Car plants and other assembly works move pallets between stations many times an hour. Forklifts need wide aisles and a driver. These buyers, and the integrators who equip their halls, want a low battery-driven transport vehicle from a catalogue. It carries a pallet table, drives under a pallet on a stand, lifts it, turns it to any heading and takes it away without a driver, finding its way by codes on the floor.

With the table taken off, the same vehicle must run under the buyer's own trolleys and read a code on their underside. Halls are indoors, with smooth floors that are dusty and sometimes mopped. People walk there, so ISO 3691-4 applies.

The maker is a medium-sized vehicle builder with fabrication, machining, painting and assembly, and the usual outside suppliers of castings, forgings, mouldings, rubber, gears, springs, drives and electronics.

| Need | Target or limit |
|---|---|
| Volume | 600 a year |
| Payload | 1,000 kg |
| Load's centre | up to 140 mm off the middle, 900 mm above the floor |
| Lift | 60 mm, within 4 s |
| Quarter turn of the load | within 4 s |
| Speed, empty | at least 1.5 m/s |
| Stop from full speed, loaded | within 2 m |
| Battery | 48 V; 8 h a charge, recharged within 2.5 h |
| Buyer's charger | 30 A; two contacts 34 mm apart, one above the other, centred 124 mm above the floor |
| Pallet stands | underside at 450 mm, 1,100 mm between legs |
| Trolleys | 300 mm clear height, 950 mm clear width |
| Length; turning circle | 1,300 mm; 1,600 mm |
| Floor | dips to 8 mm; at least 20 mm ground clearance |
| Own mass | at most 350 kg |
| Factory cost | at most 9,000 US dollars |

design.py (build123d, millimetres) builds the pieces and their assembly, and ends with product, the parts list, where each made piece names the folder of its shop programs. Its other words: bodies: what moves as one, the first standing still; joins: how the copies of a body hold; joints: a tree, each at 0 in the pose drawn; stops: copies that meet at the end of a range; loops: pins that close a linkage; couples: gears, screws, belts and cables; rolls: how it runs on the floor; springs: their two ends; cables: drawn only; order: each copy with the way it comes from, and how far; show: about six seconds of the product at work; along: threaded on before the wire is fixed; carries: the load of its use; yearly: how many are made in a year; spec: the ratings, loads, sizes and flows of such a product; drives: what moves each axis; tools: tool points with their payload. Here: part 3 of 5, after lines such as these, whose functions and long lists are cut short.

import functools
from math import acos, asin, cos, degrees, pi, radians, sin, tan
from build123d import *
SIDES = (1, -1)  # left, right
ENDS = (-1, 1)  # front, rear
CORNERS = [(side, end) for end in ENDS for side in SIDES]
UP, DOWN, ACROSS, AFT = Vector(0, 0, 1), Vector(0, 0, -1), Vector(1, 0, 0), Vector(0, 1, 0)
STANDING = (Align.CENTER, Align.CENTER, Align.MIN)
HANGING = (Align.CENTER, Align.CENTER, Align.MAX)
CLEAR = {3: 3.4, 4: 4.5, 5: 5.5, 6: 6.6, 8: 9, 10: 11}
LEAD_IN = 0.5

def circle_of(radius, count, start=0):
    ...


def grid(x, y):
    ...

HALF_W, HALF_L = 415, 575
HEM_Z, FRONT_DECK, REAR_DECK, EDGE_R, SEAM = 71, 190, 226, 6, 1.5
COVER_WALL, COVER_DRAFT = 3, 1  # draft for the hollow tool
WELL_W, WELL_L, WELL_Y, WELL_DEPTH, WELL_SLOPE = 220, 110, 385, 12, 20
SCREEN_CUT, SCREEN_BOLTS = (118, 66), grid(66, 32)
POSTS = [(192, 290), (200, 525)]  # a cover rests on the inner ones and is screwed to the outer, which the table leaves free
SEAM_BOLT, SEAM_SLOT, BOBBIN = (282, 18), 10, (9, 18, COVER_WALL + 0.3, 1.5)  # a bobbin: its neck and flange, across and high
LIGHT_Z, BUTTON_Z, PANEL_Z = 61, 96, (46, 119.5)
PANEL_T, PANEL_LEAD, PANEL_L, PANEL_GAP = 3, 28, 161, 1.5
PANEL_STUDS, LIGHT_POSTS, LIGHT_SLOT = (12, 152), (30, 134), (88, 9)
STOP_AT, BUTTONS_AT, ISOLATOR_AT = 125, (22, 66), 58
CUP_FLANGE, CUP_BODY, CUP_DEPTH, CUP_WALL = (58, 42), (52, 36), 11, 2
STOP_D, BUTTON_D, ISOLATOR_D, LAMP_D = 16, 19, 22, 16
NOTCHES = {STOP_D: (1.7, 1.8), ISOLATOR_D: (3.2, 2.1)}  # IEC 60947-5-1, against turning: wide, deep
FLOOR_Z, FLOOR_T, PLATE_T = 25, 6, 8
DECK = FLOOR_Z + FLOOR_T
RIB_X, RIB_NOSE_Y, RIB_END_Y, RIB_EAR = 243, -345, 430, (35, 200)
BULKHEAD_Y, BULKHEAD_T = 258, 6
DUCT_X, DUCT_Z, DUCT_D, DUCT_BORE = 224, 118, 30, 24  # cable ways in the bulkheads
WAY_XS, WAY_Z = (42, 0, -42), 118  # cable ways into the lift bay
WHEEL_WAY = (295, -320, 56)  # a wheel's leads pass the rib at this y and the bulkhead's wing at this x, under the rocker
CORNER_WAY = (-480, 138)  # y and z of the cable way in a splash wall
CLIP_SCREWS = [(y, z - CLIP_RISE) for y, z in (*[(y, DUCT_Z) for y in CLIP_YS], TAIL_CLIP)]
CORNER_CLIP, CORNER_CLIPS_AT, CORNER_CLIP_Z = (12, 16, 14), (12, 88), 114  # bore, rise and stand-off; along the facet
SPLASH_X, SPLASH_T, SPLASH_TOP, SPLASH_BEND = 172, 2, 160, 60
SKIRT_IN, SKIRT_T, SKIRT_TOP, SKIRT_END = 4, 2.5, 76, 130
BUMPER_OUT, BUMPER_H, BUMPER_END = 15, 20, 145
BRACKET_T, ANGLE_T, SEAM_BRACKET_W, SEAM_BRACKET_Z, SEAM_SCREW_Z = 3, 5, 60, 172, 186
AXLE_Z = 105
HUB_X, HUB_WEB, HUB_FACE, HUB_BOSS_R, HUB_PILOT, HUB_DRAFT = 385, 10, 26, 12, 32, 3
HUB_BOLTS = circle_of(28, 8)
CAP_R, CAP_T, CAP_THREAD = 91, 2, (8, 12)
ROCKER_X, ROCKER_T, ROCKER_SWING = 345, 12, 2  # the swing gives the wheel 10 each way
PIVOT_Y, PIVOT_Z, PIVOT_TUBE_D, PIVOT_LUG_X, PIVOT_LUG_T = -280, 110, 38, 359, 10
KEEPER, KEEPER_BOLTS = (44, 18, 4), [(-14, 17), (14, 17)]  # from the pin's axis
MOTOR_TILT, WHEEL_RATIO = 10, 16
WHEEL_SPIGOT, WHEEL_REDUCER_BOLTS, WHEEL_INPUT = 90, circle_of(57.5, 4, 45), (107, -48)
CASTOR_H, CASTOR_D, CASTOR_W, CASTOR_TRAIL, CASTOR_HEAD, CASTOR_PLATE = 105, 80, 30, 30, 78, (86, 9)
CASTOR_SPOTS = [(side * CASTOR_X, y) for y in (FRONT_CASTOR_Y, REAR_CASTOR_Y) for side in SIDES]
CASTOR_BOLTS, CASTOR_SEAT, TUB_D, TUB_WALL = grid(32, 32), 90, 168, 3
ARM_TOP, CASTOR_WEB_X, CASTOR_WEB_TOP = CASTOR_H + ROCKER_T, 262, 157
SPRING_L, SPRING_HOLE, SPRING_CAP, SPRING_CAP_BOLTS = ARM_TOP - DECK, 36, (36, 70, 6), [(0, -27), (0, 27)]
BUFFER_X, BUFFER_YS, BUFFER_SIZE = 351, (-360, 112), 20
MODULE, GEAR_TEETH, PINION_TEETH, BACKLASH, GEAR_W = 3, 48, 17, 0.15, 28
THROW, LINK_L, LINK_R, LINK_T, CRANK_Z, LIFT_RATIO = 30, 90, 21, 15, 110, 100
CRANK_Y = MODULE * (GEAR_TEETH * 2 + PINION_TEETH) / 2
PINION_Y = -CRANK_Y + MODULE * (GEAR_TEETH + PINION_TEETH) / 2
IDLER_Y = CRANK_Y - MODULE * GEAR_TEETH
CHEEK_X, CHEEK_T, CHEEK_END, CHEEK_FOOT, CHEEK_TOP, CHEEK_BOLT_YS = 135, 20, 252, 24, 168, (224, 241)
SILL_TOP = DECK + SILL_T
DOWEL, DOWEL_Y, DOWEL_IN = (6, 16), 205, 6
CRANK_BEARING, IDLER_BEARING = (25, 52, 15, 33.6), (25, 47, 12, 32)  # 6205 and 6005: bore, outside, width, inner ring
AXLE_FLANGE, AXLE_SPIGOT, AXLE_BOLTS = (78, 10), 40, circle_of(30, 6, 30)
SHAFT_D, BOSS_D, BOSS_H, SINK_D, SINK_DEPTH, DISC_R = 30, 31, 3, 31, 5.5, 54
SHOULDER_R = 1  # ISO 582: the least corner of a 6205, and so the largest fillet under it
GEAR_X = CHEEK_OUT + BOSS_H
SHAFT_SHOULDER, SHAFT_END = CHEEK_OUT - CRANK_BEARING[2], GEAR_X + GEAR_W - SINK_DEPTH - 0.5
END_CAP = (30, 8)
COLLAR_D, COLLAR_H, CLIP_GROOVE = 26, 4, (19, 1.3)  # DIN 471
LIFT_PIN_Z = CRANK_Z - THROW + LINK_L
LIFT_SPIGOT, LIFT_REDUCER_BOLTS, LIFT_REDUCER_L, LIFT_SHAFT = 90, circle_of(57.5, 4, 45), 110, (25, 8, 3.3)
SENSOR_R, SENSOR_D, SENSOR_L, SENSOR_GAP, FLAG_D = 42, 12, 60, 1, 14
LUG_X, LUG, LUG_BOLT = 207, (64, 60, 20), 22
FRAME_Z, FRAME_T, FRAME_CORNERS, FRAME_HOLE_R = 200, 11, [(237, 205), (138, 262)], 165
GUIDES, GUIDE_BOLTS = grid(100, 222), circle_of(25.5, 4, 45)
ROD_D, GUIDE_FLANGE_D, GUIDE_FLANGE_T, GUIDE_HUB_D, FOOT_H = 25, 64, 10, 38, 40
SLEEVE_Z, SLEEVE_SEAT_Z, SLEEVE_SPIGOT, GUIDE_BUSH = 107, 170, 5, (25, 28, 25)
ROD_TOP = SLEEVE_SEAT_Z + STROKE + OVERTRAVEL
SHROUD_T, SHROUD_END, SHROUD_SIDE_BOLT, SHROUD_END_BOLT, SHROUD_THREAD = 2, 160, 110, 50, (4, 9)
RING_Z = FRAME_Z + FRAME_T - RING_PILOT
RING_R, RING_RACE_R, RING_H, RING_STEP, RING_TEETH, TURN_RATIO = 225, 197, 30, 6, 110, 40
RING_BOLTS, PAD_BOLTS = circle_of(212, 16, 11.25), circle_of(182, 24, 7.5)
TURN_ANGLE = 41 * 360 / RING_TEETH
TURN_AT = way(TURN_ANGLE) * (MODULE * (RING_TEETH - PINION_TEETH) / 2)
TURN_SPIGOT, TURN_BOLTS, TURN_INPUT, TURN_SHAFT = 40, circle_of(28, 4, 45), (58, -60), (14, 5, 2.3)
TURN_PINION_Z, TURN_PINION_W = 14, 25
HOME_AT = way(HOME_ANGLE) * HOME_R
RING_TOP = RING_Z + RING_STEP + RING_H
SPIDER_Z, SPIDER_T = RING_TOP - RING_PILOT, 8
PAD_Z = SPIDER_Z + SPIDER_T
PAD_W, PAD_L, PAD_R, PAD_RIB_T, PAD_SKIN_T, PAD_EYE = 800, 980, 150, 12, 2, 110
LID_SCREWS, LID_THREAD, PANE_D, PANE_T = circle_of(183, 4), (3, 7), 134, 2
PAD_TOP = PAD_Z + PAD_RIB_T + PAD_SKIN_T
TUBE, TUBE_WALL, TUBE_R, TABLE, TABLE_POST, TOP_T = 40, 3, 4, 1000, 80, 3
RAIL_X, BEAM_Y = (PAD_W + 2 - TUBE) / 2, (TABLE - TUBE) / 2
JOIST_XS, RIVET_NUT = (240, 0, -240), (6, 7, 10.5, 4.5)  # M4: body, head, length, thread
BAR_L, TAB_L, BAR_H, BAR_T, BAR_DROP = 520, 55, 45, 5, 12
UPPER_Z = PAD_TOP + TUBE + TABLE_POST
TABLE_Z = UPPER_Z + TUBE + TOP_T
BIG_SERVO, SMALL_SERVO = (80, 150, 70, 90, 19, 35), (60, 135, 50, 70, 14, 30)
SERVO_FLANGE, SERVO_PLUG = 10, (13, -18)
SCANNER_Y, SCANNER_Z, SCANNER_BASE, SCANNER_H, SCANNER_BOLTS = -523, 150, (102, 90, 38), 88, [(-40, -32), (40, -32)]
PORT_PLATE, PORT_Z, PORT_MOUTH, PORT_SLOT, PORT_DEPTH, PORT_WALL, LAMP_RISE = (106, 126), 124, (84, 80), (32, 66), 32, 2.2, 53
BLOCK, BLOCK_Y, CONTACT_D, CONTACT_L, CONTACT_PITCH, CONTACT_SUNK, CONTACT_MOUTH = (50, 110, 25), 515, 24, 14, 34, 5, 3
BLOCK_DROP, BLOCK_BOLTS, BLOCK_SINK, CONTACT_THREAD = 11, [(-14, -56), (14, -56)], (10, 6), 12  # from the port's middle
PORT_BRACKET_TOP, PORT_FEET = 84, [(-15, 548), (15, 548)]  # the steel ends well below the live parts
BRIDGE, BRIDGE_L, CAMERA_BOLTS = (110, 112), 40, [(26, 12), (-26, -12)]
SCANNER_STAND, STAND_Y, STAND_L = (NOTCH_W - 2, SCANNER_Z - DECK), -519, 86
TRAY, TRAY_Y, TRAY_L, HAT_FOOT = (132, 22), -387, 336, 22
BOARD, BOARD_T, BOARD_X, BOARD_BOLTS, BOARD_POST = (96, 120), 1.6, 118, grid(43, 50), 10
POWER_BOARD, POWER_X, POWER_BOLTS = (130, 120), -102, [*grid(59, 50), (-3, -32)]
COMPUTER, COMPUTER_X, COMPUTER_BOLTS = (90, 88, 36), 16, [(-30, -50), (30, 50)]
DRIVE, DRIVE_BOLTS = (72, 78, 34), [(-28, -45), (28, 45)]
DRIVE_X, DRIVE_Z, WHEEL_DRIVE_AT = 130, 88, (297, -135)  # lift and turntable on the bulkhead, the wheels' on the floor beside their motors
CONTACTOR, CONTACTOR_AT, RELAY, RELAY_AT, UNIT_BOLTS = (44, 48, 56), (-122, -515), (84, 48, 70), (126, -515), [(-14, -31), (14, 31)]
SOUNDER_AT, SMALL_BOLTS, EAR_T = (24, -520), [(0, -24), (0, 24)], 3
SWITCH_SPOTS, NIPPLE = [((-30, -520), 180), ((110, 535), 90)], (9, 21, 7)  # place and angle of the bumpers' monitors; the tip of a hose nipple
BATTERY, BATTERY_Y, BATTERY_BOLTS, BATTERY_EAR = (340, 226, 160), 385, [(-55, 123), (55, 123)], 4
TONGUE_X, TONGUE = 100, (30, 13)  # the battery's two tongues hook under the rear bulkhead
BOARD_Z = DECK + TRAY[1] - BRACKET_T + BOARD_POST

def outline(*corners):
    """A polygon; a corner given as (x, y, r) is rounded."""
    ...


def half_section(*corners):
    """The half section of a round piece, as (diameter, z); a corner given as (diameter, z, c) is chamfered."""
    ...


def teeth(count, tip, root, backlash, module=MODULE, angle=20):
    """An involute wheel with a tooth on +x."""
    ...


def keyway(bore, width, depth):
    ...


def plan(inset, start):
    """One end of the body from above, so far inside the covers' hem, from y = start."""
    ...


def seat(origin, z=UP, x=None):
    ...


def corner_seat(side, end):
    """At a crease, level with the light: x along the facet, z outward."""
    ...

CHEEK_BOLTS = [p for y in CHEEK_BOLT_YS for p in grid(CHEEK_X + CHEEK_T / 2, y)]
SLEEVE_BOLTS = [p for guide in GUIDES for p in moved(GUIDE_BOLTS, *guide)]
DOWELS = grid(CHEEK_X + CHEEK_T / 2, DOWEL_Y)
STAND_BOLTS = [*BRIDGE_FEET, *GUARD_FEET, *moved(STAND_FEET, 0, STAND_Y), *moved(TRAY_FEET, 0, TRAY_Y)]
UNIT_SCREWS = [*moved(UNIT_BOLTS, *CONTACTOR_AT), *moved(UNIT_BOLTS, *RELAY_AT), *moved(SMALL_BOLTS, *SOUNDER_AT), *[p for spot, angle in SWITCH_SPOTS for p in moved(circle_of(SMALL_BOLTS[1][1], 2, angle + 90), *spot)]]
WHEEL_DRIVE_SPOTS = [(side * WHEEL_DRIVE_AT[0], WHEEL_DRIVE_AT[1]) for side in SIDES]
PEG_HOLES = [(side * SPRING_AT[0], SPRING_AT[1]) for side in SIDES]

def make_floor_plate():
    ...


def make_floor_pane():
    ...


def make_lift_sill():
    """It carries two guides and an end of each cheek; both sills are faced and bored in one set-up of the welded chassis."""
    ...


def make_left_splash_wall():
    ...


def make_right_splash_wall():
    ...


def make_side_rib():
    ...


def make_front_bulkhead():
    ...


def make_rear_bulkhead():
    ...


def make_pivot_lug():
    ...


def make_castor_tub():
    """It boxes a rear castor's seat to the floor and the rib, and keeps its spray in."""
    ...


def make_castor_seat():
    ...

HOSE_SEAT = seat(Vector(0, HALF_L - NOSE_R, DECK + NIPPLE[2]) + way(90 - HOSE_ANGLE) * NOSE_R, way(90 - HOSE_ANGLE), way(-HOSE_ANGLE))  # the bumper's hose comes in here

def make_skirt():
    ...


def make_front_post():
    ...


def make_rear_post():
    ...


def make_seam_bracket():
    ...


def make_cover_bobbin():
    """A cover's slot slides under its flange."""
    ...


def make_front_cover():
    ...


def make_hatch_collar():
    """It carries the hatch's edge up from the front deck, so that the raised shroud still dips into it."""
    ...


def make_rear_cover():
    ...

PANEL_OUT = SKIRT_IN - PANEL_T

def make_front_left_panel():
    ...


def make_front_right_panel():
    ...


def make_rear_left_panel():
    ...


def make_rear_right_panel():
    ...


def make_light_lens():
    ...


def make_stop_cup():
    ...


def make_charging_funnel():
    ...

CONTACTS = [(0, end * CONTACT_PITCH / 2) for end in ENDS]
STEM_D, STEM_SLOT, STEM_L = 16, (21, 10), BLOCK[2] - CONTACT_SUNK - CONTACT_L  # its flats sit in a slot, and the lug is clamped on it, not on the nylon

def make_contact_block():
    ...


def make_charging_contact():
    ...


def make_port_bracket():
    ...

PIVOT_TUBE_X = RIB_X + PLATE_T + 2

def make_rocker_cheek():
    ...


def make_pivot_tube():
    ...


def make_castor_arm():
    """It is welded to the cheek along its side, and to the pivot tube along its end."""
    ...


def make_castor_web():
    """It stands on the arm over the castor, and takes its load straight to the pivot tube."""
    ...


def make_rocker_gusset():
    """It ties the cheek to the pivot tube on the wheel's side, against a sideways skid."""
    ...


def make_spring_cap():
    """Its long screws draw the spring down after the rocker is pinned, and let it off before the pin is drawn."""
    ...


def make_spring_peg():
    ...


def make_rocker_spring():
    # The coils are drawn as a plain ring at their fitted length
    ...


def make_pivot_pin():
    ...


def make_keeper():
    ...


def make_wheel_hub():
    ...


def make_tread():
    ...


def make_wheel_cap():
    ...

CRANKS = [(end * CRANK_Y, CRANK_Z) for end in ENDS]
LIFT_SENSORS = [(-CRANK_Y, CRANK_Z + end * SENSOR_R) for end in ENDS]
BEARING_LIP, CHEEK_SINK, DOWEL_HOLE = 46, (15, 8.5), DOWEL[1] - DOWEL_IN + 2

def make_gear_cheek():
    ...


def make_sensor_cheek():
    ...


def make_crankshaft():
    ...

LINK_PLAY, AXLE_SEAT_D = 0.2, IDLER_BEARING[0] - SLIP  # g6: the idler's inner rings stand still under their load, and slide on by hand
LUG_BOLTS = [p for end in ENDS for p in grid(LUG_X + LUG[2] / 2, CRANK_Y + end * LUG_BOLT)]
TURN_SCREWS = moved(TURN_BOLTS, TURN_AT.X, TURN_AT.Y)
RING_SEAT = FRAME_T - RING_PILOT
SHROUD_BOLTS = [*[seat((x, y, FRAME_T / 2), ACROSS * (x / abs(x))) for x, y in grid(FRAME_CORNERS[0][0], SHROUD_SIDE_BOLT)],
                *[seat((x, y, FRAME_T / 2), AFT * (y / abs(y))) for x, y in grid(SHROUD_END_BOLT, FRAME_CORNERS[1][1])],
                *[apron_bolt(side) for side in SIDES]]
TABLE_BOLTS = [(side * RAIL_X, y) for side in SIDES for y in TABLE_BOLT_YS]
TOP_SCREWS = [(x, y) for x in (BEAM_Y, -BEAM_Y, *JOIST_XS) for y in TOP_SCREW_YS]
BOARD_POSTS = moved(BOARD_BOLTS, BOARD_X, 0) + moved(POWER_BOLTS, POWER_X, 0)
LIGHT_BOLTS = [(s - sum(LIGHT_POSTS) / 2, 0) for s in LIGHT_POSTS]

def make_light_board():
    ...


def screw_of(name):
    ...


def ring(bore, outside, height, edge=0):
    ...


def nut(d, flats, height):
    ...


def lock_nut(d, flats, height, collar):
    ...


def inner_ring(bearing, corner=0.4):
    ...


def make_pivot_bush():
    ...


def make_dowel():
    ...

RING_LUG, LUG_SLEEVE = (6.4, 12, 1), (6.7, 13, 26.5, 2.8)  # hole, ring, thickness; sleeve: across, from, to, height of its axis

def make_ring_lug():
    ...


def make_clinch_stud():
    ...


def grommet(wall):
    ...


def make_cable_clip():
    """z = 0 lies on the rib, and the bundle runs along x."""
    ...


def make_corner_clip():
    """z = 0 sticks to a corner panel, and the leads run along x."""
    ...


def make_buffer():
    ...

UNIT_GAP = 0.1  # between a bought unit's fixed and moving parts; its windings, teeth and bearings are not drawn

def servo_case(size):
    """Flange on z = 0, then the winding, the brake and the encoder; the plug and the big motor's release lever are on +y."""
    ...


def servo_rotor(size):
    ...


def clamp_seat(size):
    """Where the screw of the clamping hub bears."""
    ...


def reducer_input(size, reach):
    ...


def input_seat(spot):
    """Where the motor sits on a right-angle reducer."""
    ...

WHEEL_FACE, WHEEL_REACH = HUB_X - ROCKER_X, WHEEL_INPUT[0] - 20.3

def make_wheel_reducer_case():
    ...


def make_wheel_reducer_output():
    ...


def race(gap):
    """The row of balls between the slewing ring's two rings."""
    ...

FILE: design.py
def make_slewing_inner_ring():
    pitch, top = MODULE * RING_TEETH / 2, RING_STEP + RING_H
    with BuildPart() as inner:
        revolve(half_section((0, RING_STEP), (2 * RING_RACE_R, RING_STEP), *race(0), (2 * RING_RACE_R, top), (0, top)), Axis.Z)
        extrude(teeth(RING_TEETH, pitch + 1.25 * MODULE, pitch - 0.8 * MODULE, -BACKLASH), top, both=True, mode=Mode.SUBTRACT)
        with Locations([(*p, top) for p in PAD_BOLTS]):
            Hole(10 / 2, 22)
    return inner.part


CASTOR_AXLE = CASTOR_D / 2 - CASTOR_H


def kingpin(gap):
    return half_section((0, -20 - gap), (44 + gap, -20 - gap), (44 + gap, gap - 16), (36 + gap, gap - 16), (36 + gap, 0), (0, 0))


def make_castor_plate():
    side, thick = CASTOR_PLATE
    with BuildPart() as plate:
        with BuildSketch():
            RectangleRounded(side, side, 11)
            with Locations(CASTOR_BOLTS):
                Circle(8 / 2, mode=Mode.SUBTRACT)
        extrude(amount=-thick)
        Cylinder(CASTOR_HEAD / 2, 11, align=HANGING)
        revolve(kingpin(0), Axis.Z)
    return plate.part


def make_castor_fork():
    with BuildPart() as fork:
        revolve(half_section((0, -23), (CASTOR_HEAD, -23, 2), (CASTOR_HEAD, -11 - UNIT_GAP), (0, -11 - UNIT_GAP)), Axis.Z)
        extrude(Plane.YZ * outline((-28, -22), (CASTOR_TRAIL - 14, CASTOR_AXLE - 15, 12), (CASTOR_TRAIL + 20, CASTOR_AXLE - 15, 12), (33, -22)), 7, both=True)
        revolve(kingpin(UNIT_GAP), Axis.Z, mode=Mode.SUBTRACT)
        with Locations(seat((0, CASTOR_TRAIL, CASTOR_AXLE), ACROSS)):
            Cylinder(6 + UNIT_GAP / 2, 20, mode=Mode.SUBTRACT)
    return fork.part


def make_castor_wheels():
    face = 8 + CASTOR_W
    half = [(12, 7 + UNIT_GAP), (24, 7 + UNIT_GAP), (24, 8), (CASTOR_D, 8, 2), (CASTOR_D, face, 2), (60, face), (58, face - 3), (20, face - 3), (20, face), (0, face)]
    with BuildPart() as wheels:
        revolve(half_section(*half, *[(c[0], -c[1], *c[2:]) for c in reversed(half)]), Axis.Z)
    return wheels.part


# ---------------------------------------------------------------- bought electrics

HOSE_D = 5


def make_bumper():
    with BuildPart() as bumper:
        with BuildSketch(Plane.XY.offset(FLOOR_Z)):
            add(plan(-BUMPER_OUT, BUMPER_END))
        extrude(amount=BUMPER_H)
        fillet(bumper.edges().filter_by(Axis.Z, reverse=True).filter_by(lambda e: e.center().Y > BUMPER_END + 1), 7)
        extrude(plan(SKIRT_IN, 0), SKIRT_TOP, mode=Mode.SUBTRACT)
        with BuildSketch(Plane.XY.offset(FLOOR_Z + 4)):  # the air chamber, plugged at both ends
            add(plan(4 - BUMPER_OUT, BUMPER_END + 10))
            add(plan(SKIRT_IN - 3, 0), mode=Mode.SUBTRACT)
        extrude(amount=BUMPER_H - 8, mode=Mode.SUBTRACT)
        with Locations(HOSE_SEAT):
            Cylinder(HOSE_D / 2, 2 * SKIRT_IN, align=HANGING, mode=Mode.SUBTRACT)
    return bumper.part


SCANNER_PLUGS = [(side * 12, SCANNER_BASE[1] / 2 + 10, 14) for side in SIDES]  # supply, safe outputs and field inputs; Ethernet


def make_scanner():
    w, l, h = SCANNER_BASE
    with BuildPart() as scanner:
        with BuildSketch():
            RectangleRounded(w, l, 8)
        extrude(amount=h)
        chamfer(scanner.edges().group_by(Axis.Z)[-1], 2)
        revolve(half_section((0, h), (70, h), (66, h + 4), (80, SCANNER_H - 12), (l, SCANNER_H - 11), (l, SCANNER_H - 3), (l - 8, SCANNER_H), (0, SCANNER_H)), Axis.Z)
        with BuildSketch(Plane.XZ.offset(l / 2)):  # display and status lamps
            with Locations((0, h / 2)):
                RectangleRounded(36, 18, 2)
            with Locations([(side * 33, h / 2) for side in SIDES]):
                Circle(6)
        extrude(amount=-1.5, mode=Mode.SUBTRACT)
        with Locations([seat(plug, AFT) for plug in SCANNER_PLUGS]):
            Cylinder(7, 10, align=HANGING)
        with Locations(SCANNER_BOLTS):
            Hole(CLEAR[4] / 2)
    return scanner.part


CAMERA_PLUG, CAMERA_BASE = (28, 40, 20), 5  # where the cable leaves its angled M12 plug


def make_camera():
    with BuildPart() as camera:
        with BuildSketch():
            RectangleRounded(64, 40, 4)
            with Locations(grid(*CAMERA_BOLTS[0])):
                Circle(CLEAR[4] / 2, mode=Mode.SUBTRACT)
        extrude(amount=CAMERA_BASE)
        with BuildSketch():
            RectangleRounded(38, 38, 3)
        extrude(amount=34)
        revolve(half_section((0, 34), (36, 34), (36, 40), (24, 40), (24, 50, 1), (18, 50), (16, 47), (0, 47)), Axis.Z)  # ring light and lens
        reach, y, z = CAMERA_PLUG
        with Locations(seat((0, y + 8, z), AFT)):
            Cylinder(7.5, y - 10, align=HANGING)
        with Locations(seat(CAMERA_PLUG, ACROSS)):
            Cylinder(6, reach, align=HANGING)
    return camera.part


def eared_box(size, bolts, d, ear=EAR_T):
    """A case on a base plate with screw holes."""
    w, l = [max(side, 2 * max(abs(p[k]) for p in bolts) + 2 * d + 3) for k, side in enumerate(size[:2])]
    with BuildPart() as case:
        with BuildSketch():
            RectangleRounded(*size[:2], 3)
        extrude(amount=size[2])
        chamfer(case.edges().group_by(Axis.Z)[-1], 1)
        with BuildSketch():
            RectangleRounded(w, l, 4)
            with Locations(bolts):
                Circle(CLEAR[d] / 2, mode=Mode.SUBTRACT)
        extrude(amount=ear)
    return case.part


PLUG_H = 8


def sockets(spots, z, size):
    with BuildPart() as plugs:
        with Locations([(*p, z) for p in spots]):
            Box(*size, PLUG_H, align=STANDING)
    return plugs.part


DRIVE_PORTS = {"motor": (0, 26), "plus": (-26, 26), "minus": (26, 26), "logic": (-27, -2), "safe": (-9, -2), "bus in": (9, -2), "bus out": (27, -2)}


def make_servo_drive():
    with BuildPart() as drive:
        add(eared_box(DRIVE, DRIVE_BOLTS, 4))
        add(sockets([DRIVE_PORTS["motor"]], DRIVE[2], (30, 18)))
        add(sockets(list(DRIVE_PORTS.values())[1:], DRIVE[2], (13, 12)))
        with Locations([(x, -27, DRIVE[2]) for x in range(-28, 29, 8)]):
            Box(3, 16, 8, mode=Mode.SUBTRACT)  # cooling fins
    return drive.part


COMPUTER_PORTS, AERIALS = [(x, y) for y in (28, 4) for x in (-24, 0, 24)], [(side * 32, -30) for side in SIDES]


def make_computer():
    with BuildPart() as computer:
        add(eared_box(COMPUTER, COMPUTER_BOLTS, 4))
        add(sockets(COMPUTER_PORTS, COMPUTER[2], (15, 12)))
        with Locations([(*p, COMPUTER[2]) for p in AERIALS]):
            Cylinder(6.35 / 2, 6, align=STANDING)  # SMA, 1/4-36
        with Locations([(x, -26, COMPUTER[2]) for x in range(-20, 21, 8)]):
            Box(3, 28, 10, mode=Mode.SUBTRACT)  # cooling fins
    return computer.part


def make_aerial():
    with BuildPart() as aerial:
        revolve(half_section((6.35, 0), (10, 0), (10, 18), (7, 70, 2), (0, 70), (0, 7), (6.35, 7)), Axis.Z)
    return aerial.part


CONTACTOR_POLES, CONTACTOR_COIL = [(side * 11, 10) for side in SIDES], (0, -13)


def make_contactor():
    with BuildPart() as contactor:
        add(eared_box(CONTACTOR, UNIT_BOLTS, 4))
        add(sockets(CONTACTOR_POLES, CONTACTOR[2], (14, 16)))
        add(sockets([CONTACTOR_COIL], CONTACTOR[2], (12, 8)))
    return contactor.part


RELAY_PORTS = [(x, y) for y in (16, 0, -16) for x in (-32, -16, 0, 16, 32)]


def make_safety_relay():
    with BuildPart() as relay:
        add(eared_box(RELAY, UNIT_BOLTS, 4))
        add(sockets(RELAY_PORTS, RELAY[2], (11, 10)))
    return relay.part


# x and height on its rear face
BATTERY_PORTS = {"plus": (-85, 65), "minus": (-125, 100), **{f"charge {pole}": (110, PORT_Z - DECK + z) for pole, (_, z) in zip(("minus", "plus"), CONTACTS)}, "bus": (150, 100)}


def make_battery():
    w, l, h = BATTERY
    with BuildPart() as battery:
        with BuildSketch():
            RectangleRounded(w, l, 3)
        extrude(amount=h)
        chamfer(battery.edges().group_by(Axis.Z)[-1], 1)
        with BuildSketch():
            with Locations([(side * TONGUE_X, -l / 2) for side in SIDES]):
                RectangleRounded(TONGUE[0], 2 * TONGUE[1], 5)
            with Locations(BATTERY_BOLTS):
                with Locations((0, -8)):
                    RectangleRounded(24, 32, 5)
                Circle(CLEAR[6] / 2, mode=Mode.SUBTRACT)
        extrude(amount=BATTERY_EAR)
        with Locations([seat((x, l / 2, z), AFT) for x, z in BATTERY_PORTS.values()]):
            Cylinder(9, PLUG_H, align=STANDING)
        with BuildSketch(Plane.YZ):  # grips
            with Locations((0, h - 30)):
                SlotOverall(100, 24)
        extrude(amount=w / 2, both=True, mode=Mode.SUBTRACT)
        Box(w - 30, l - 10, h - 5, align=STANDING)
    return battery.part


PUCK = (32, 24)


def puck():
    with BuildPart() as case:
        with BuildSketch():
            SlotCenterToCenter(2 * SMALL_BOLTS[1][1], 12, rotation=90)
            with Locations(SMALL_BOLTS):
                Circle(CLEAR[4] / 2, mode=Mode.SUBTRACT)
        extrude(amount=EAR_T)
        revolve(half_section((0, 0), (PUCK[0], 0), (PUCK[0], PUCK[1], 2), (0, PUCK[1])), Axis.Z)
        add(sockets([(0, 0)], PUCK[1], (10, 7)))
    return case.part


def make_pressure_switch():
    with BuildPart() as switch:
        add(puck())
        with Locations(seat(NIPPLE, AFT)):
            Cylinder(2, NIPPLE[1], align=HANGING)  # hose nipple
    return switch.part


def make_sounder():
    with BuildPart() as sounder:
        add(puck())
        Cone(11, 3, 10, align=STANDING, mode=Mode.SUBTRACT)
    return sounder.part


SCREEN_DEEP = 18


def make_screen():
    with BuildPart() as screen:
        with BuildSketch():
            RectangleRounded(142, 78, 5)
            with Locations(SCREEN_BOLTS):
                Circle(CLEAR[3] / 2, mode=Mode.SUBTRACT)
        extrude(amount=4)
        with Locations((0, 0, 4)):
            Box(96, 55, 1.2, mode=Mode.SUBTRACT)
        with BuildSketch():
            RectangleRounded(SCREEN_CUT[0] - 2, SCREEN_CUT[1] - 2, 7)
        extrude(amount=-SCREEN_DEEP)
    return screen.part


STOP_RISE, STOP_BACK, STOP_TRAVEL = 27, 28, 4


def notch_lug(d):
    wide, deep = NOTCHES[d]
    with BuildPart() as lug:
        extrude(keyway(d, wide - 0.2, deep - 0.2), 0.3 - PANEL_T)
        Hole(d / 2 - 1)
    return lug.part


def make_stop_body():
    with BuildPart() as body:
        revolve(half_section((0, -STOP_BACK), (14.5, -STOP_BACK, LEAD_IN), (14.5, -9.5), (STOP_D, -9.5), (STOP_D, 0), (20, 0), (20, 5, 1), (13.2, 5), (13.2, 0),
                             (6.1, 0), (6.1, -2), (10.1, -2), (10.1, -4 - STOP_TRAVEL), (0, -4 - STOP_TRAVEL)), Axis.Z)
        add(notch_lug(STOP_D))
    return body.part


def make_stop_head():
    with BuildPart() as head:
        revolve(Plane.XZ * outline((0, -4), (5, -4), (5, -2), (3, -2), (3, STOP_TRAVEL), (6.55, STOP_TRAVEL), (6.55, 13), (15, 13, 1.5), (15, STOP_RISE, 4), (0, STOP_RISE)), Axis.Z)
    return head.part


BUTTON_BACK = 30


def panel_button(d, head, dome):
    with BuildPart() as button:
        revolve(half_section((0, -BUTTON_BACK), (d - 2, -BUTTON_BACK), (d - 2, -16), (d, -16), (d, 0), (head, 0), (head, 2, 0.8), (head - 6, 2), (head - 6, 1.4), (head - 7.5, 1.4),
                             (head - 7.5, 2 + dome, 0.3), (0, 2 + dome)), Axis.Z)
    return button.part


ISOLATOR_PLATE, ISOLATOR_BODY = (46, 4), (40, 40)


def isolator_spindle(gap):
    return half_section((0, -12), (8 + gap, -12), (8 + gap, -8 - gap), (12 + gap, -8 - gap), (12 + gap, gap - 5), (8 + gap, gap - 5), (8 + gap, ISOLATOR_PLATE[1]), (0, ISOLATOR_PLATE[1]))


def make_isolator_plate():
    with BuildPart() as plate:
        with BuildSketch():
            RectangleRounded(ISOLATOR_PLATE[0], ISOLATOR_PLATE[0], 4)
        extrude(amount=ISOLATOR_PLATE[1])
        Cylinder(ISOLATOR_D / 2, 12, align=HANGING)
        add(notch_lug(ISOLATOR_D))
        revolve(isolator_spindle(UNIT_GAP), Axis.Z, mode=Mode.SUBTRACT)
    return plate.part


def make_isolator_knob():
    with BuildPart() as knob:
        revolve(isolator_spindle(0), Axis.Z)
        revolve(half_section((0, ISOLATOR_PLATE[1]), (36, ISOLATOR_PLATE[1]), (36, 9, 1.5), (0, 9)), Axis.Z)
        with BuildSketch(Plane.XY.offset(9)):
            SlotOverall(32, 9)
        extrude(amount=6, taper=5)
    return knob.part


def make_isolator_body():
    side, deep = ISOLATOR_BODY
    with BuildPart() as body:
        with BuildSketch():
            RectangleRounded(side, side, 5)
        extrude(amount=-deep)
        Hole(ISOLATOR_D / 2, 12)
    return body.part


def make_sensor():
    with BuildPart() as sensor:
        revolve(half_section((0, -SENSOR_L), (7, -SENSOR_L), (9, 6 - SENSOR_L), (SENSOR_D, 6 - SENSOR_L), (SENSOR_D, 0, LEAD_IN), (0, 0)), Axis.Z)
    return sensor.part


# ---------------------------------------------------------------- where each copy sits

FLIP = Rot(180, 0, 0)


def on(places, spots=((0, 0),), z=0, turn=Rot(0, 0, 0)):
    """For each place, the spots on its plane at height z."""
    return [place * Pos(x, y, z) * turn for place in (places if isinstance(places, list) else [places]) for x, y in spots]


def upright(side, x, thickness):
    """A plate drawn in (y, z), whose inner face stands at x."""
    return seat((x if side > 0 else -x - thickness, 0, 0), ACROSS, AFT)


def outward(side, x, y, z, toward=UP):
    return seat((side * x, y, z), ACROSS * side, toward)


def servo_bolts(size):
    return circle_of(size[3] / 2, 4, 45)


ORIGIN, FLOOR, SILLS = Location(), Pos(0, 0, DECK), Pos(0, 0, SILL_TOP)
BOTH_ENDS = [Rot(0, 0, 180), ORIGIN]
CLIPS = [seat((side * RIB_X, y, z), ACROSS * -side, AFT * -side) for side in SIDES for y, z in CLIP_SCREWS]
FACETS = [corner_seat(*corner) for corner in CORNERS]
ROWS = [corner_seat(side, end) * Pos(0, -side * end * (BUTTON_Z - LIGHT_Z), -PANEL_OUT) for side, end in CORNERS]
CORNER_CLIPS = [FACETS[k] * Pos(s, side * (CORNER_CLIP_Z - LIGHT_Z), -SKIRT_IN) * seat((0, 0, 0), DOWN, ACROSS * -side) for k, side in enumerate(SIDES) for s in CORNER_CLIPS_AT]
STOPS = on(ROWS, [(STOP_AT, 0)], -CUP_DEPTH)
BUTTONS = on(ROWS[0], [(s, 0) for s in BUTTONS_AT]) + on(ROWS[1], [(BUTTONS_AT[1], 0)])
ISOLATOR = ROWS[3] * Pos(ISOLATOR_AT, 0)
LIGHTS = on(FACETS, [(sum(LIGHT_POSTS) / 2, 0)], -PANEL_OUT - BOARD_POST - BOARD_T)
PORT = seat((0, HALF_L - (PORT_Z - HEM_Z) * tan(radians(COVER_DRAFT)), PORT_Z), (0, cos(radians(COVER_DRAFT)), sin(radians(COVER_DRAFT))), -ACROSS)
BLOCK_SEAT = seat((0, BLOCK_Y, PORT_Z), AFT, -ACROSS)
BOBBINS = on(ORIGIN, grid(*SEAM_BOLT), REAR_DECK - COVER_WALL)
SCREEN = Pos(0, WELL_Y, REAR_DECK - WELL_DEPTH)
TILT = Vector(0, cos(radians(MOTOR_TILT)), sin(radians(MOTOR_TILT)))
AXLES = [outward(side, ROCKER_X, 0, AXLE_Z, TILT) for side in SIDES]
HUBS = on(AXLES, z=WHEEL_FACE)
WHEEL_INPUTS = [axle * input_seat(WHEEL_INPUT) for axle in AXLES]
WHEEL_MOTORS = [seat(place.position, -TILT, ACROSS) for place in WHEEL_INPUTS]
PIVOTS = [outward(side, PIVOT_LUG_X + PIVOT_LUG_T, PIVOT_Y, PIVOT_Z, AFT * side) for side in SIDES]
CASTORS = on(ORIGIN, CASTOR_SPOTS, CASTOR_H)
SPRING_CAPS = on(ORIGIN, PEG_HOLES, ARM_TOP)
CRANK_HUBS = [outward(side, GEAR_X, end * CRANK_Y, CRANK_Z) for side, end in CORNERS]
CRANK_PINS = on(CRANK_HUBS, [(-THROW, 0)], GEAR_W)
LUGS = [outward(side, LUG_X + LUG[2], end * CRANK_Y, LIFT_PIN_Z, AFT * -side) for side, end in CORNERS]
IDLER = outward(1, GEAR_X, IDLER_Y, CRANK_Z)
IDLER_AXLE = outward(1, CHEEK_X, IDLER_Y, CRANK_Z, AFT)
LIFT_REDUCER = outward(1, CHEEK_X, PINION_Y, CRANK_Z, AFT)
LIFT_MOTOR = LIFT_REDUCER * Pos(0, 0, -LIFT_REDUCER_L)
END_SENSORS = [outward(-1, GEAR_X - SENSOR_GAP, y, z) for y, z in LIFT_SENSORS]
FRAME = Pos(0, 0, FRAME_Z)
TURN_REDUCER = FRAME * Pos(TURN_AT)
TURN_SHAFT_SEAT = TURN_REDUCER * Rot(0, 0, TURN_ANGLE)
TURN_INPUT_SEAT = TURN_REDUCER * input_seat(TURN_INPUT)
TURN_MOTOR = TURN_INPUT_SEAT * Rot(0, 0, 90)  # its plug is on top, clear of the cameras' plugs
HOME_SENSOR = Pos(HOME_AT + UP * (RING_TOP - SENSOR_GAP))
MOTORS = [*WHEEL_MOTORS, LIFT_MOTOR]
BRIDGE_TOP = DECK + BRIDGE[1]
CAMERAS = [Pos(0, 0, BRIDGE_TOP), Pos(0, 0, BRIDGE_TOP - BRACKET_T) * Rot(0, 180, 0)]
SCANNER = Pos(0, SCANNER_Y, SCANNER_Z)
TRAY_TOP = Pos(0, TRAY_Y, DECK + TRAY[1])
COMPUTER_SEAT = TRAY_TOP * Pos(COMPUTER_X, 0)
CONTROLLER, POWER = [Pos(x, TRAY_Y, BOARD_Z) for x in (BOARD_X, POWER_X)]
DRIVES = on(FLOOR, WHEEL_DRIVE_SPOTS) + [seat((side * DRIVE_X, -BULKHEAD_Y - BULKHEAD_T, DRIVE_Z), -AFT) for side in SIDES]  # left wheel, right wheel, lift, turntable
BATTERY_SEAT, CONTACTOR_SEAT, RELAY_SEAT, SOUNDER = on(FLOOR, [(0, BATTERY_Y), CONTACTOR_AT, RELAY_AT, SOUNDER_AT])
SWITCHES = [FLOOR * Pos(spot) * Rot(0, 0, angle) for spot, angle in SWITCH_SPOTS]
LOWER, UPPER = Pos(0, 0, PAD_TOP + TUBE / 2), Pos(0, 0, UPPER_Z + TUBE / 2)
CROSSWISE = Rot(0, 0, 90)
BAR_Z = PAD_TOP - BAR_DROP + BAR_H / 2
SINK_Z = GEAR_W - SINK_DEPTH
END_CAPS = [*on(CRANK_HUBS, z=SINK_Z), *on(LIFT_REDUCER, z=CHEEK_T + BOSS_H + GEAR_W), *on(ORIGIN, GUIDES, ROD_TOP), *on(IDLER, z=GEAR_W)]
CONTACT_WASHER = (6.4, 18, 1.6)
CONTACT_LUGS = on(BLOCK_SEAT, CONTACTS, -CONTACT_WASHER[2], Rot(0, 180, 0))

PLACES = {
    "Floor plate": [Pos(0, 0, FLOOR_Z)],
    "Side rib": [upright(side, RIB_X, PLATE_T) for side in SIDES],
    "Front bulkhead": [seat((0, -BULKHEAD_Y, 0), -AFT)],
    "Rear bulkhead": [seat((0, BULKHEAD_Y + BULKHEAD_T, 0), -AFT)],
    "Pivot lug": [upright(side, PIVOT_LUG_X, PIVOT_LUG_T) for side in SIDES],
    "Castor tub": on(CASTORS[2:], z=DECK - CASTOR_H),
    "Castor seat": CASTORS[2:],
    "Left splash wall": [ORIGIN],
    "Right splash wall": [ORIGIN],
    "Lift sill": [FLOOR * end for end in BOTH_ENDS],
    "Dowel": on(SILLS, DOWELS, -DOWEL_IN),
    "Floor pane": [FLOOR],
    "Skirt": BOTH_ENDS,
    "Front post": on(ORIGIN, [(side * x, -y) for x, y in POSTS for side in SIDES], FLOOR_Z),
    "Rear post": on(ORIGIN, [(side * x, y) for x, y in POSTS for side in SIDES], FLOOR_Z),
    "Seam bracket": on(BOTH_ENDS[::-1], [(RIB_X + PLATE_T, 0)]),
    "Bracket screw": [outward(side, RIB_X + PLATE_T + ANGLE_T, end * SEAM_BOLT[1], SEAM_SCREW_Z) for side in SIDES for end in ENDS],
    "Grommet": [seat((x, y, DUCT_Z), AFT * (y / BULKHEAD_Y)) for x, y in grid(DUCT_X, BULKHEAD_Y)] + [seat((x, -BULKHEAD_Y, WAY_Z), -AFT) for x in WAY_XS]
    + [seat((side * WHEEL_WAY[0], -BULKHEAD_Y, WHEEL_WAY[2]), -AFT) for side in SIDES],
    "Rib grommet": [outward(side, RIB_X, *WHEEL_WAY[1:]) for side in SIDES],
    "Wall grommet": [outward(side, SPLASH_X, *CORNER_WAY) for side in SIDES],
    "Corner clip": CORNER_CLIPS,
    "Cable clip": CLIPS,
    "Clip screw": on(CLIPS, z=EAR_T),
    "Bumper": BOTH_ENDS,
    "Front cover": BOTH_ENDS[:1],
    "Rear cover": BOTH_ENDS[1:],
    "Hatch collar": BOTH_ENDS[:1],
    "Cover bobbin": BOBBINS,
    "Cover screw": on(BOBBINS, z=sum(BOBBIN[2:])) + [Pos(x, y, FRONT_DECK if y < 0 else REAR_DECK) for x, y in grid(*POSTS[1])],
    "Front left panel": FACETS[:1],
    "Front right panel": FACETS[1:2],
    "Rear left panel": FACETS[2:3],
    "Rear right panel": FACETS[3:],
    "Panel stud": on(FACETS, [(s, 0) for s in PANEL_STUDS], -PANEL_OUT, FLIP),
    "Panel nut": on(FACETS, [(s, 0) for s in PANEL_STUDS], -SKIRT_IN - SKIRT_T, FLIP),
    "Light lens": FACETS,
    "Light board": LIGHTS,
    "Stop cup": on(ROWS, [(STOP_AT, 0)]),
    "Stop button": STOPS,
    "Stop button head": STOPS,
    "Stop button nut": on(STOPS, z=-PANEL_T, turn=FLIP),
    "Reset button": BUTTONS[:1],
    "Brake release button": BUTTONS[1:2],
    "Start button": BUTTONS[2:],
    "Button nut": on(BUTTONS, z=-PANEL_T, turn=FLIP),
    "Isolator plate": [ISOLATOR],
    "Isolator knob": [ISOLATOR],
    "Isolator body": on(ISOLATOR, z=-PANEL_T),
    "Charging funnel": [PORT],
    "Charge lamp": on(PORT, [(0, LAMP_RISE)], PORT_WALL),
    "Lamp nut": on(PORT, [(0, LAMP_RISE)], turn=FLIP),
    "Port bracket": [ORIGIN],
    "Port screw": on(FLOOR, PORT_FEET, ANGLE_T),
    "Contact block": [BLOCK_SEAT],
    "Charging contact": on(BLOCK_SEAT, CONTACTS, STEM_L),
    "Contact washer": on(BLOCK_SEAT, CONTACTS, turn=FLIP),
    "Ring lug": CONTACT_LUGS,
    "Contact screw": on(CONTACT_LUGS, z=RING_LUG[2]),
    "Block screw": on(BLOCK_SEAT, BLOCK_BOLTS, BLOCK[2] - BLOCK_SINK[1]),
    "Screen": [SCREEN],
    "Screen screw": on(SCREEN, SCREEN_BOLTS, 4),
    "Screen nut": on(SCREEN, SCREEN_BOLTS, -COVER_WALL, FLIP),
    "Rocker cheek": [upright(side, ROCKER_X, ROCKER_T) for side in SIDES],
    "Pivot tube": [outward(side, PIVOT_TUBE_X, PIVOT_Y, PIVOT_Z) for side in SIDES],
    "Castor arm": [CASTORS[0], CASTORS[1] * Pos(0, 0, ROCKER_T) * Rot(0, 180, 0)],
    "Castor web": [upright(side, CASTOR_WEB_X, ROCKER_T) for side in SIDES],
    "Rocker gusset": [Pos(0, 0, CASTOR_H), Pos(0, 0, ARM_TOP) * Rot(0, 180, 0)],
    "Pivot bush": [place for side in SIDES for place in (outward(side, PIVOT_TUBE_X, PIVOT_Y, PIVOT_Z) * FLIP, outward(side, ROCKER_X + ROCKER_T, PIVOT_Y, PIVOT_Z))],
    "Pivot pin": PIVOTS,
    "Keeper": PIVOTS + LUGS,

    "Keeper screw": on(PIVOTS + LUGS, KEEPER_BOLTS, KEEPER[2]),
    "Spring cap": SPRING_CAPS,
    "Spring screw": on(SPRING_CAPS, SPRING_CAP_BOLTS, SPRING_CAP[2]),
    "Spring peg": on(SPRING_CAPS, turn=FLIP) + on(FLOOR, PEG_HOLES),
    "Rocker spring": on(FLOOR, PEG_HOLES),
    "Buffer": on(FLOOR, [(side * BUFFER_X, y) for side in SIDES for y in BUFFER_YS]),
    "Wheel reducer": AXLES,
    "Wheel reducer input": WHEEL_INPUTS,
    "Wheel reducer output": AXLES,
    "Wheel reducer screw": on(AXLES, WHEEL_REDUCER_BOLTS, ROCKER_T),
    "Servo motor": MOTORS,
    "Servo rotor": MOTORS,
    "Motor screw": on(MOTORS, servo_bolts(BIG_SERVO), -SERVO_FLANGE, FLIP) + on(TURN_MOTOR, servo_bolts(SMALL_SERVO), -SERVO_FLANGE, FLIP),
    "Clamp screw": [place * clamp_seat(BIG_SERVO) for place in (*WHEEL_INPUTS, LIFT_MOTOR)] + [TURN_INPUT_SEAT * clamp_seat(SMALL_SERVO)],
    "Wheel hub": HUBS,
    "Tread": HUBS,
    "Hub screw": on(HUBS, HUB_BOLTS, HUB_WEB),
    "Wheel cap": on(HUBS, z=HUB_FACE),
    "Cap screw": on(HUBS, z=HUB_FACE + CAP_T),
    "Castor plate": CASTORS,
    "Castor fork": CASTORS,
    "Castor wheels": [castor * seat((0, CASTOR_TRAIL, CASTOR_AXLE), ACROSS) for castor in CASTORS],
    "Front castor screw": on(CASTORS[:2], CASTOR_BOLTS, ROCKER_T),
    "Rear castor screw": on(CASTORS[2:], CASTOR_BOLTS, PLATE_T),
    "Gear cheek": [upright(1, CHEEK_X, CHEEK_T)],
    "Sensor cheek": [upright(-1, CHEEK_X, CHEEK_T)],
    "Cheek screw": on(SILLS, CHEEK_BOLTS, CHEEK_FOOT),
    "Crankshaft": [outward(1, 0, y, z) for y, z in CRANKS],
    "Crank bearing inner ring": on(CRANK_HUBS, z=SHAFT_SHOULDER - GEAR_X),
    "Crank bearing outer ring": on(CRANK_HUBS, z=SHAFT_SHOULDER - GEAR_X),
    "Crank gear": CRANK_HUBS[::2],
    "Crank disc": CRANK_HUBS[1::2],
    "End cap": END_CAPS,
    "End screw": on(END_CAPS, z=END_CAP[1]),
    "Crank pin": CRANK_PINS,
    "Lift link": on(CRANK_PINS, [(LINK_L / 2, 0)], COLLAR_H),
    "Link bush": on(CRANK_PINS, [(0, 0), (LINK_L, 0)], COLLAR_H),
    "Circlip": on(CRANK_PINS, z=COLLAR_H + LINK_T + LINK_PLAY / 2 + 0.05),
    "Idler axle": [IDLER_AXLE],
    "Axle screw": on(IDLER_AXLE, AXLE_BOLTS, -AXLE_FLANGE[1], FLIP),
    "Idler gear": on(IDLER, turn=Rot(0, 0, 180 / GEAR_TEETH)),
    "Idler spacer": on(IDLER, z=IDLER_BEARING[2]),
    "Idler bearing inner ring": on(IDLER) + on(IDLER, z=GEAR_W - IDLER_BEARING[2]),
    "Idler bearing outer ring": on(IDLER) + on(IDLER, z=GEAR_W - IDLER_BEARING[2]),
    "Lift reducer": [LIFT_REDUCER],
    "Lift reducer input": [LIFT_MOTOR],
    "Lift reducer output": [LIFT_REDUCER],
    "Lift reducer screw": on(LIFT_REDUCER, LIFT_REDUCER_BOLTS, CHEEK_T - CHEEK_SINK[1]),
    "Lift pinion": on(LIFT_REDUCER, z=CHEEK_T + BOSS_H),
    "Sensor": [*END_SENSORS, HOME_SENSOR],
    "Sensor nut": on(END_SENSORS, z=CHEEK_X - GEAR_X + SENSOR_GAP, turn=FLIP) + on(FRAME * Pos(HOME_AT), turn=FLIP),
    "Gear guard": [ORIGIN],
    "Guide foot": on(SILLS, GUIDES),
    "Guide rod": on(SILLS, GUIDES, FOOT_H),
    "Guide screw": on(SILLS, SLEEVE_BOLTS, GUIDE_FLANGE_T) + on(FRAME, SLEEVE_BOLTS, -GUIDE_FLANGE_T, FLIP),
    "Guide sleeve": on(FRAME, GUIDES),
    "Guide bush": [Pos(x, y, z) for x, y in GUIDES for z in (SLEEVE_Z, SLEEVE_SEAT_Z - GUIDE_BUSH[2])],
    "Lift frame": [FRAME],
    "Apron": [FRAME],
    "Lift shroud": [FRAME],
    "Shroud screw": on([FRAME * place for place in SHROUD_BOLTS], z=SHROUD_T),
    "Lift lug": LUGS,
    "Lug screw": on(FRAME, LUG_BOLTS, FRAME_T),
    "Frame pin": LUGS,
    "Turn reducer": [TURN_REDUCER],
    "Turn reducer input": [TURN_INPUT_SEAT],
    "Turn reducer output": [TURN_SHAFT_SEAT],
    "Turn reducer screw": on(FRAME, TURN_SCREWS, RING_SEAT),
    "Turn motor": [TURN_MOTOR],
    "Turn rotor": [TURN_MOTOR],
    "Turn pinion": on(TURN_SHAFT_SEAT, z=TURN_PINION_Z),
    "Pinion washer": on(TURN_SHAFT_SEAT, z=TURN_PINION_Z + TURN_PINION_W),
    "Pinion screw": on(TURN_SHAFT_SEAT, z=TURN_PINION_Z + TURN_PINION_W + 1.5),
    "Slewing outer ring": [Pos(0, 0, RING_Z)],
    "Slewing inner ring": [Pos(0, 0, RING_Z)],
    "Ring screw": on(ORIGIN, RING_BOLTS, RING_Z + RING_H - 9),
    "Pad spider": [Pos(0, 0, SPIDER_Z)],
    "Pad ribs": [Pos(0, 0, PAD_Z)],
    "Pad skin": [Pos(0, 0, PAD_Z + PAD_RIB_T)],
    "Pad screw": on(ORIGIN, PAD_BOLTS, PAD_Z + PAD_RIB_T),
    "Pad lid": [Pos(0, 0, PAD_Z + PAD_RIB_T)],
    "Lid pane": [Pos(0, 0, PAD_Z + PAD_RIB_T - PANE_T)],
    "Lid screw": on(ORIGIN, LID_SCREWS, PAD_TOP),
    "Lower rail": on(LOWER, [(side * RAIL_X, 0) for side in SIDES]),
    "Lower cross tube": on(LOWER, [(0, end * BEAM_Y) for end in ENDS], turn=CROSSWISE),
    "Table post": on(LOWER, grid(RAIL_X, BEAM_Y), (TUBE + TABLE_POST) / 2, Rot(90, 0, 0)),
    "Upper rail": on(UPPER, [(side * BEAM_Y, 0) for side in SIDES]),
    "Upper beam": on(UPPER, [(0, end * BEAM_Y) for end in ENDS], turn=CROSSWISE),
    "Joist": on(UPPER, [(x, 0) for x in JOIST_XS]),
    "Side bar": [outward(side, RAIL_X + TUBE / 2, 0, BAR_Z, AFT) for side in SIDES],
    "End tab": [seat((0, end * TABLE / 2, BAR_Z), AFT * end) for end in ENDS],
    "Table bolt": on(LOWER, TABLE_BOLTS, TUBE_WALL - TUBE / 2),
    "Rivet nut": on(UPPER, TOP_SCREWS, TUBE / 2),
    "Table top": [Pos(0, 0, TABLE_Z - TOP_T)],
    "Top screw": on(ORIGIN, TOP_SCREWS, TABLE_Z),
    "Camera bridge": [FLOOR],
    "Camera": CAMERAS,
    "Scanner stand": [FLOOR * Pos(0, STAND_Y)],
    "Scanner": [SCANNER],
    "Scanner screw": on(SCANNER, SCANNER_BOLTS, SCANNER_BASE[2]),
    "Stand screw": on(FLOOR, STAND_BOLTS, BRACKET_T),
    "Electronics tray": [FLOOR * Pos(0, TRAY_Y) * CROSSWISE],
    "Standoff": on(FACETS, [(s, 0) for s in LIGHT_POSTS], -PANEL_OUT, FLIP) + on(TRAY_TOP, BOARD_POSTS, -BRACKET_T),
    "Board screw": on(LIGHTS, LIGHT_BOLTS, turn=FLIP) + on(CONTROLLER, BOARD_BOLTS, BOARD_T) + on(POWER, POWER_BOLTS, BOARD_T),
    "Controller board": [CONTROLLER],
    "Power board": [POWER],
    "Clinch nut": on(COMPUTER_SEAT, COMPUTER_BOLTS, -BRACKET_T, FLIP) + on(SCANNER, SCANNER_BOLTS, -BRACKET_T, FLIP),
    "Computer": [COMPUTER_SEAT],
    "Aerial": on(COMPUTER_SEAT, AERIALS, COMPUTER[2]),
    "Servo drive": DRIVES,
    "Contactor": [CONTACTOR_SEAT],
    "Safety relay": [RELAY_SEAT],
    "Sounder": [SOUNDER],
    "Pressure switch": SWITCHES,
    "Camera screw": on(CAMERAS[0], CAMERA_BOLTS, CAMERA_BASE),
    "Camera nut": on(CAMERAS[0], CAMERA_BOLTS, -BRACKET_T - CAMERA_BASE, FLIP),
    "Drive screw": on(DRIVES, DRIVE_BOLTS, EAR_T),
    "Unit screw": on(FLOOR, UNIT_SCREWS, EAR_T) + on(COMPUTER_SEAT, COMPUTER_BOLTS, EAR_T),
    "Battery": [BATTERY_SEAT],
    "Battery screw": on(BATTERY_SEAT, BATTERY_BOLTS, BATTERY_EAR),
}


def placed(name, piece):
    return [place * piece for place in PLACES[name]]


if __name__ == "__main__":
    assembly = Compound(children=[
        *placed("Floor plate", make_floor_plate()),  # Floor plate
        *placed("Side rib", make_side_rib()),  # Side rib
        *placed("Front bulkhead", make_front_bulkhead()),  # Front bulkhead
        *placed("Rear bulkhead", make_rear_bulkhead()),  # Rear bulkhead
        *placed("Pivot lug", make_pivot_lug()),  # Pivot lug
        *placed("Castor tub", make_castor_tub()),  # Castor tub
        *placed("Castor seat", make_castor_seat()),  # Castor seat
        *placed("Left splash wall", make_left_splash_wall()),  # Left splash wall
        *placed("Right splash wall", make_right_splash_wall()),  # Right splash wall
        *placed("Lift sill", make_lift_sill()),  # Lift sill
        *placed("Dowel", make_dowel()),  # Dowel
        *placed("Floor pane", make_floor_pane()),  # Floor pane
        *placed("Skirt", make_skirt()),  # Skirt
        *placed("Front post", make_front_post()),  # Front post
        *placed("Rear post", make_rear_post()),  # Rear post
        *placed("Seam bracket", make_seam_bracket()),  # Seam bracket
        *placed("Bracket screw", screw_of("Bracket screw")),  # Bracket screw
        *placed("Grommet", grommet(BULKHEAD_T)),  # Grommet
        *placed("Rib grommet", grommet(PLATE_T)),  # Rib grommet
        *placed("Wall grommet", grommet(SPLASH_T)),  # Wall grommet
        *placed("Corner clip", make_corner_clip()),  # Corner clip
        *placed("Cable clip", make_cable_clip()),  # Cable clip
        *placed("Clip screw", screw_of("Clip screw")),  # Clip screw
        *placed("Bumper", make_bumper()),  # Bumper
        *placed("Front cover", make_front_cover()),  # Front cover
        *placed("Rear cover", make_rear_cover()),  # Rear cover
        *placed("Hatch collar", make_hatch_collar()),  # Hatch collar
        *placed("Cover bobbin", make_cover_bobbin()),  # Cover bobbin
        *placed("Cover screw", screw_of("Cover screw")),  # Cover screw
        *placed("Front left panel", make_front_left_panel()),  # Front left panel
        *placed("Front right panel", make_front_right_panel()),  # Front right panel
        *placed("Rear left panel", make_rear_left_panel()),  # Rear left panel
        *placed("Rear right panel", make_rear_right_panel()),  # Rear right panel
        *placed("Panel stud", make_clinch_stud()),  # Panel stud
        *placed("Panel nut", lock_nut(4, 7, 3.2, 5)),  # Panel nut
        *placed("Light lens", make_light_lens()),  # Light lens
        *placed("Light board", make_light_board()),  # Light board
        *placed("Stop cup", make_stop_cup()),  # Stop cup
        *placed("Stop button", make_stop_body()),  # Stop button
        *placed("Stop button head", make_stop_head()),  # Stop button head
        *placed("Stop button nut", ring(STOP_D, 20, 4)),  # Stop button nut
        *placed("Reset button", panel_button(BUTTON_D, 22, 0.3)),  # Reset button
        *placed("Brake release button", panel_button(BUTTON_D, 22, 0.3)),  # Brake release button
        *placed("Start button", panel_button(BUTTON_D, 22, 0.3)),  # Start button
        *placed("Button nut", nut(BUTTON_D, 22, 3)),  # Button nut
        *placed("Isolator plate", make_isolator_plate()),  # Isolator plate
        *placed("Isolator knob", make_isolator_knob()),  # Isolator knob
        *placed("Isolator body", make_isolator_body()),  # Isolator body
        *placed("Charging funnel", make_charging_funnel()),  # Charging funnel
        *placed("Charge lamp", panel_button(LAMP_D, 22, 1)),  # Charge lamp
        *placed("Lamp nut", nut(LAMP_D, 19, 3)),  # Lamp nut
        *placed("Port bracket", make_port_bracket()),  # Port bracket
        *placed("Port screw", screw_of("Port screw")),  # Port screw
        *placed("Contact block", make_contact_block()),  # Contact block
        *placed("Charging contact", make_charging_contact()),  # Charging contact
        *placed("Contact washer", ring(*CONTACT_WASHER)),  # Contact washer
        *placed("Ring lug", make_ring_lug()),  # Ring lug
        *placed("Contact screw", screw_of("Contact screw")),  # Contact screw
        *placed("Block screw", screw_of("Block screw")),  # Block screw
        *placed("Screen", make_screen()),  # Screen
        *placed("Screen screw", screw_of("Screen screw")),  # Screen screw
        *placed("Screen nut", lock_nut(3, 5.5, 2.4, 4)),  # Screen nut
        *placed("Rocker cheek", make_rocker_cheek()),  # Rocker cheek
        *placed("Pivot tube", make_pivot_tube()),  # Pivot tube
        *placed("Castor arm", make_castor_arm()),  # Castor arm
        *placed("Castor web", make_castor_web()),  # Castor web
        *placed("Rocker gusset", make_rocker_gusset()),  # Rocker gusset
        *placed("Pivot bush", make_pivot_bush()),  # Pivot bush
        *placed("Pivot pin", make_pivot_pin()),  # Pivot pin
        *placed("Keeper", make_keeper()),  # Keeper
        *placed("Keeper screw", screw_of("Keeper screw")),  # Keeper screw
        *placed("Spring cap", make_spring_cap()),  # Spring cap
        *placed("Spring screw", screw_of("Spring screw")),  # Spring screw
        *placed("Spring peg", make_spring_peg()),  # Spring peg
        *placed("Rocker spring", make_rocker_spring()),  # Rocker spring
        *placed("Buffer", make_buffer()),  # Buffer
        *placed("Wheel reducer", make_wheel_reducer_case()),  # Wheel reducer
        *placed("Wheel reducer input", reducer_input(BIG_SERVO, WHEEL_REACH)),  # Wheel reducer input
        *placed("Wheel reducer output", make_wheel_reducer_output()),  # Wheel reducer output
        *placed("Wheel reducer screw", screw_of("Wheel reducer screw")),  # Wheel reducer screw
        *placed("Servo motor", servo_case(BIG_SERVO)),  # Servo motor
        *placed("Servo rotor", servo_rotor(BIG_SERVO)),  # Servo rotor
        *placed("Motor screw", screw_of("Motor screw")),  # Motor screw
        *placed("Clamp screw", screw_of("Clamp screw")),  # Clamp screw
        *placed("Wheel hub", make_wheel_hub()),  # Wheel hub
        *placed("Tread", make_tread()),  # Tread
        *placed("Hub screw", screw_of("Hub screw")),  # Hub screw
        *placed("Wheel cap", make_wheel_cap()),  # Wheel cap
        *placed("Cap screw", screw_of("Cap screw")),  # Cap screw
        *placed("Castor plate", make_castor_plate()),  # Castor plate
        *placed("Castor fork", make_castor_fork()),  # Castor fork
        *placed("Castor wheels", make_castor_wheels()),  # Castor wheels
        *placed("Front castor screw", screw_of("Front castor screw")),  # Front castor screw
        *placed("Rear castor screw", screw_of("Rear castor screw")),  # Rear castor screw
        *placed("Gear cheek", make_gear_cheek()),  # Gear cheek
        *placed("Sensor cheek", make_sensor_cheek()),  # Sensor cheek
        *placed("Cheek screw", screw_of("Cheek screw")),  # Cheek screw
        *placed("Crankshaft", make_crankshaft()),  # Crankshaft
        *placed("Crank bearing inner ring", inner_ring(CRANK_BEARING, SHOULDER_R)),  # Crank bearing inner ring
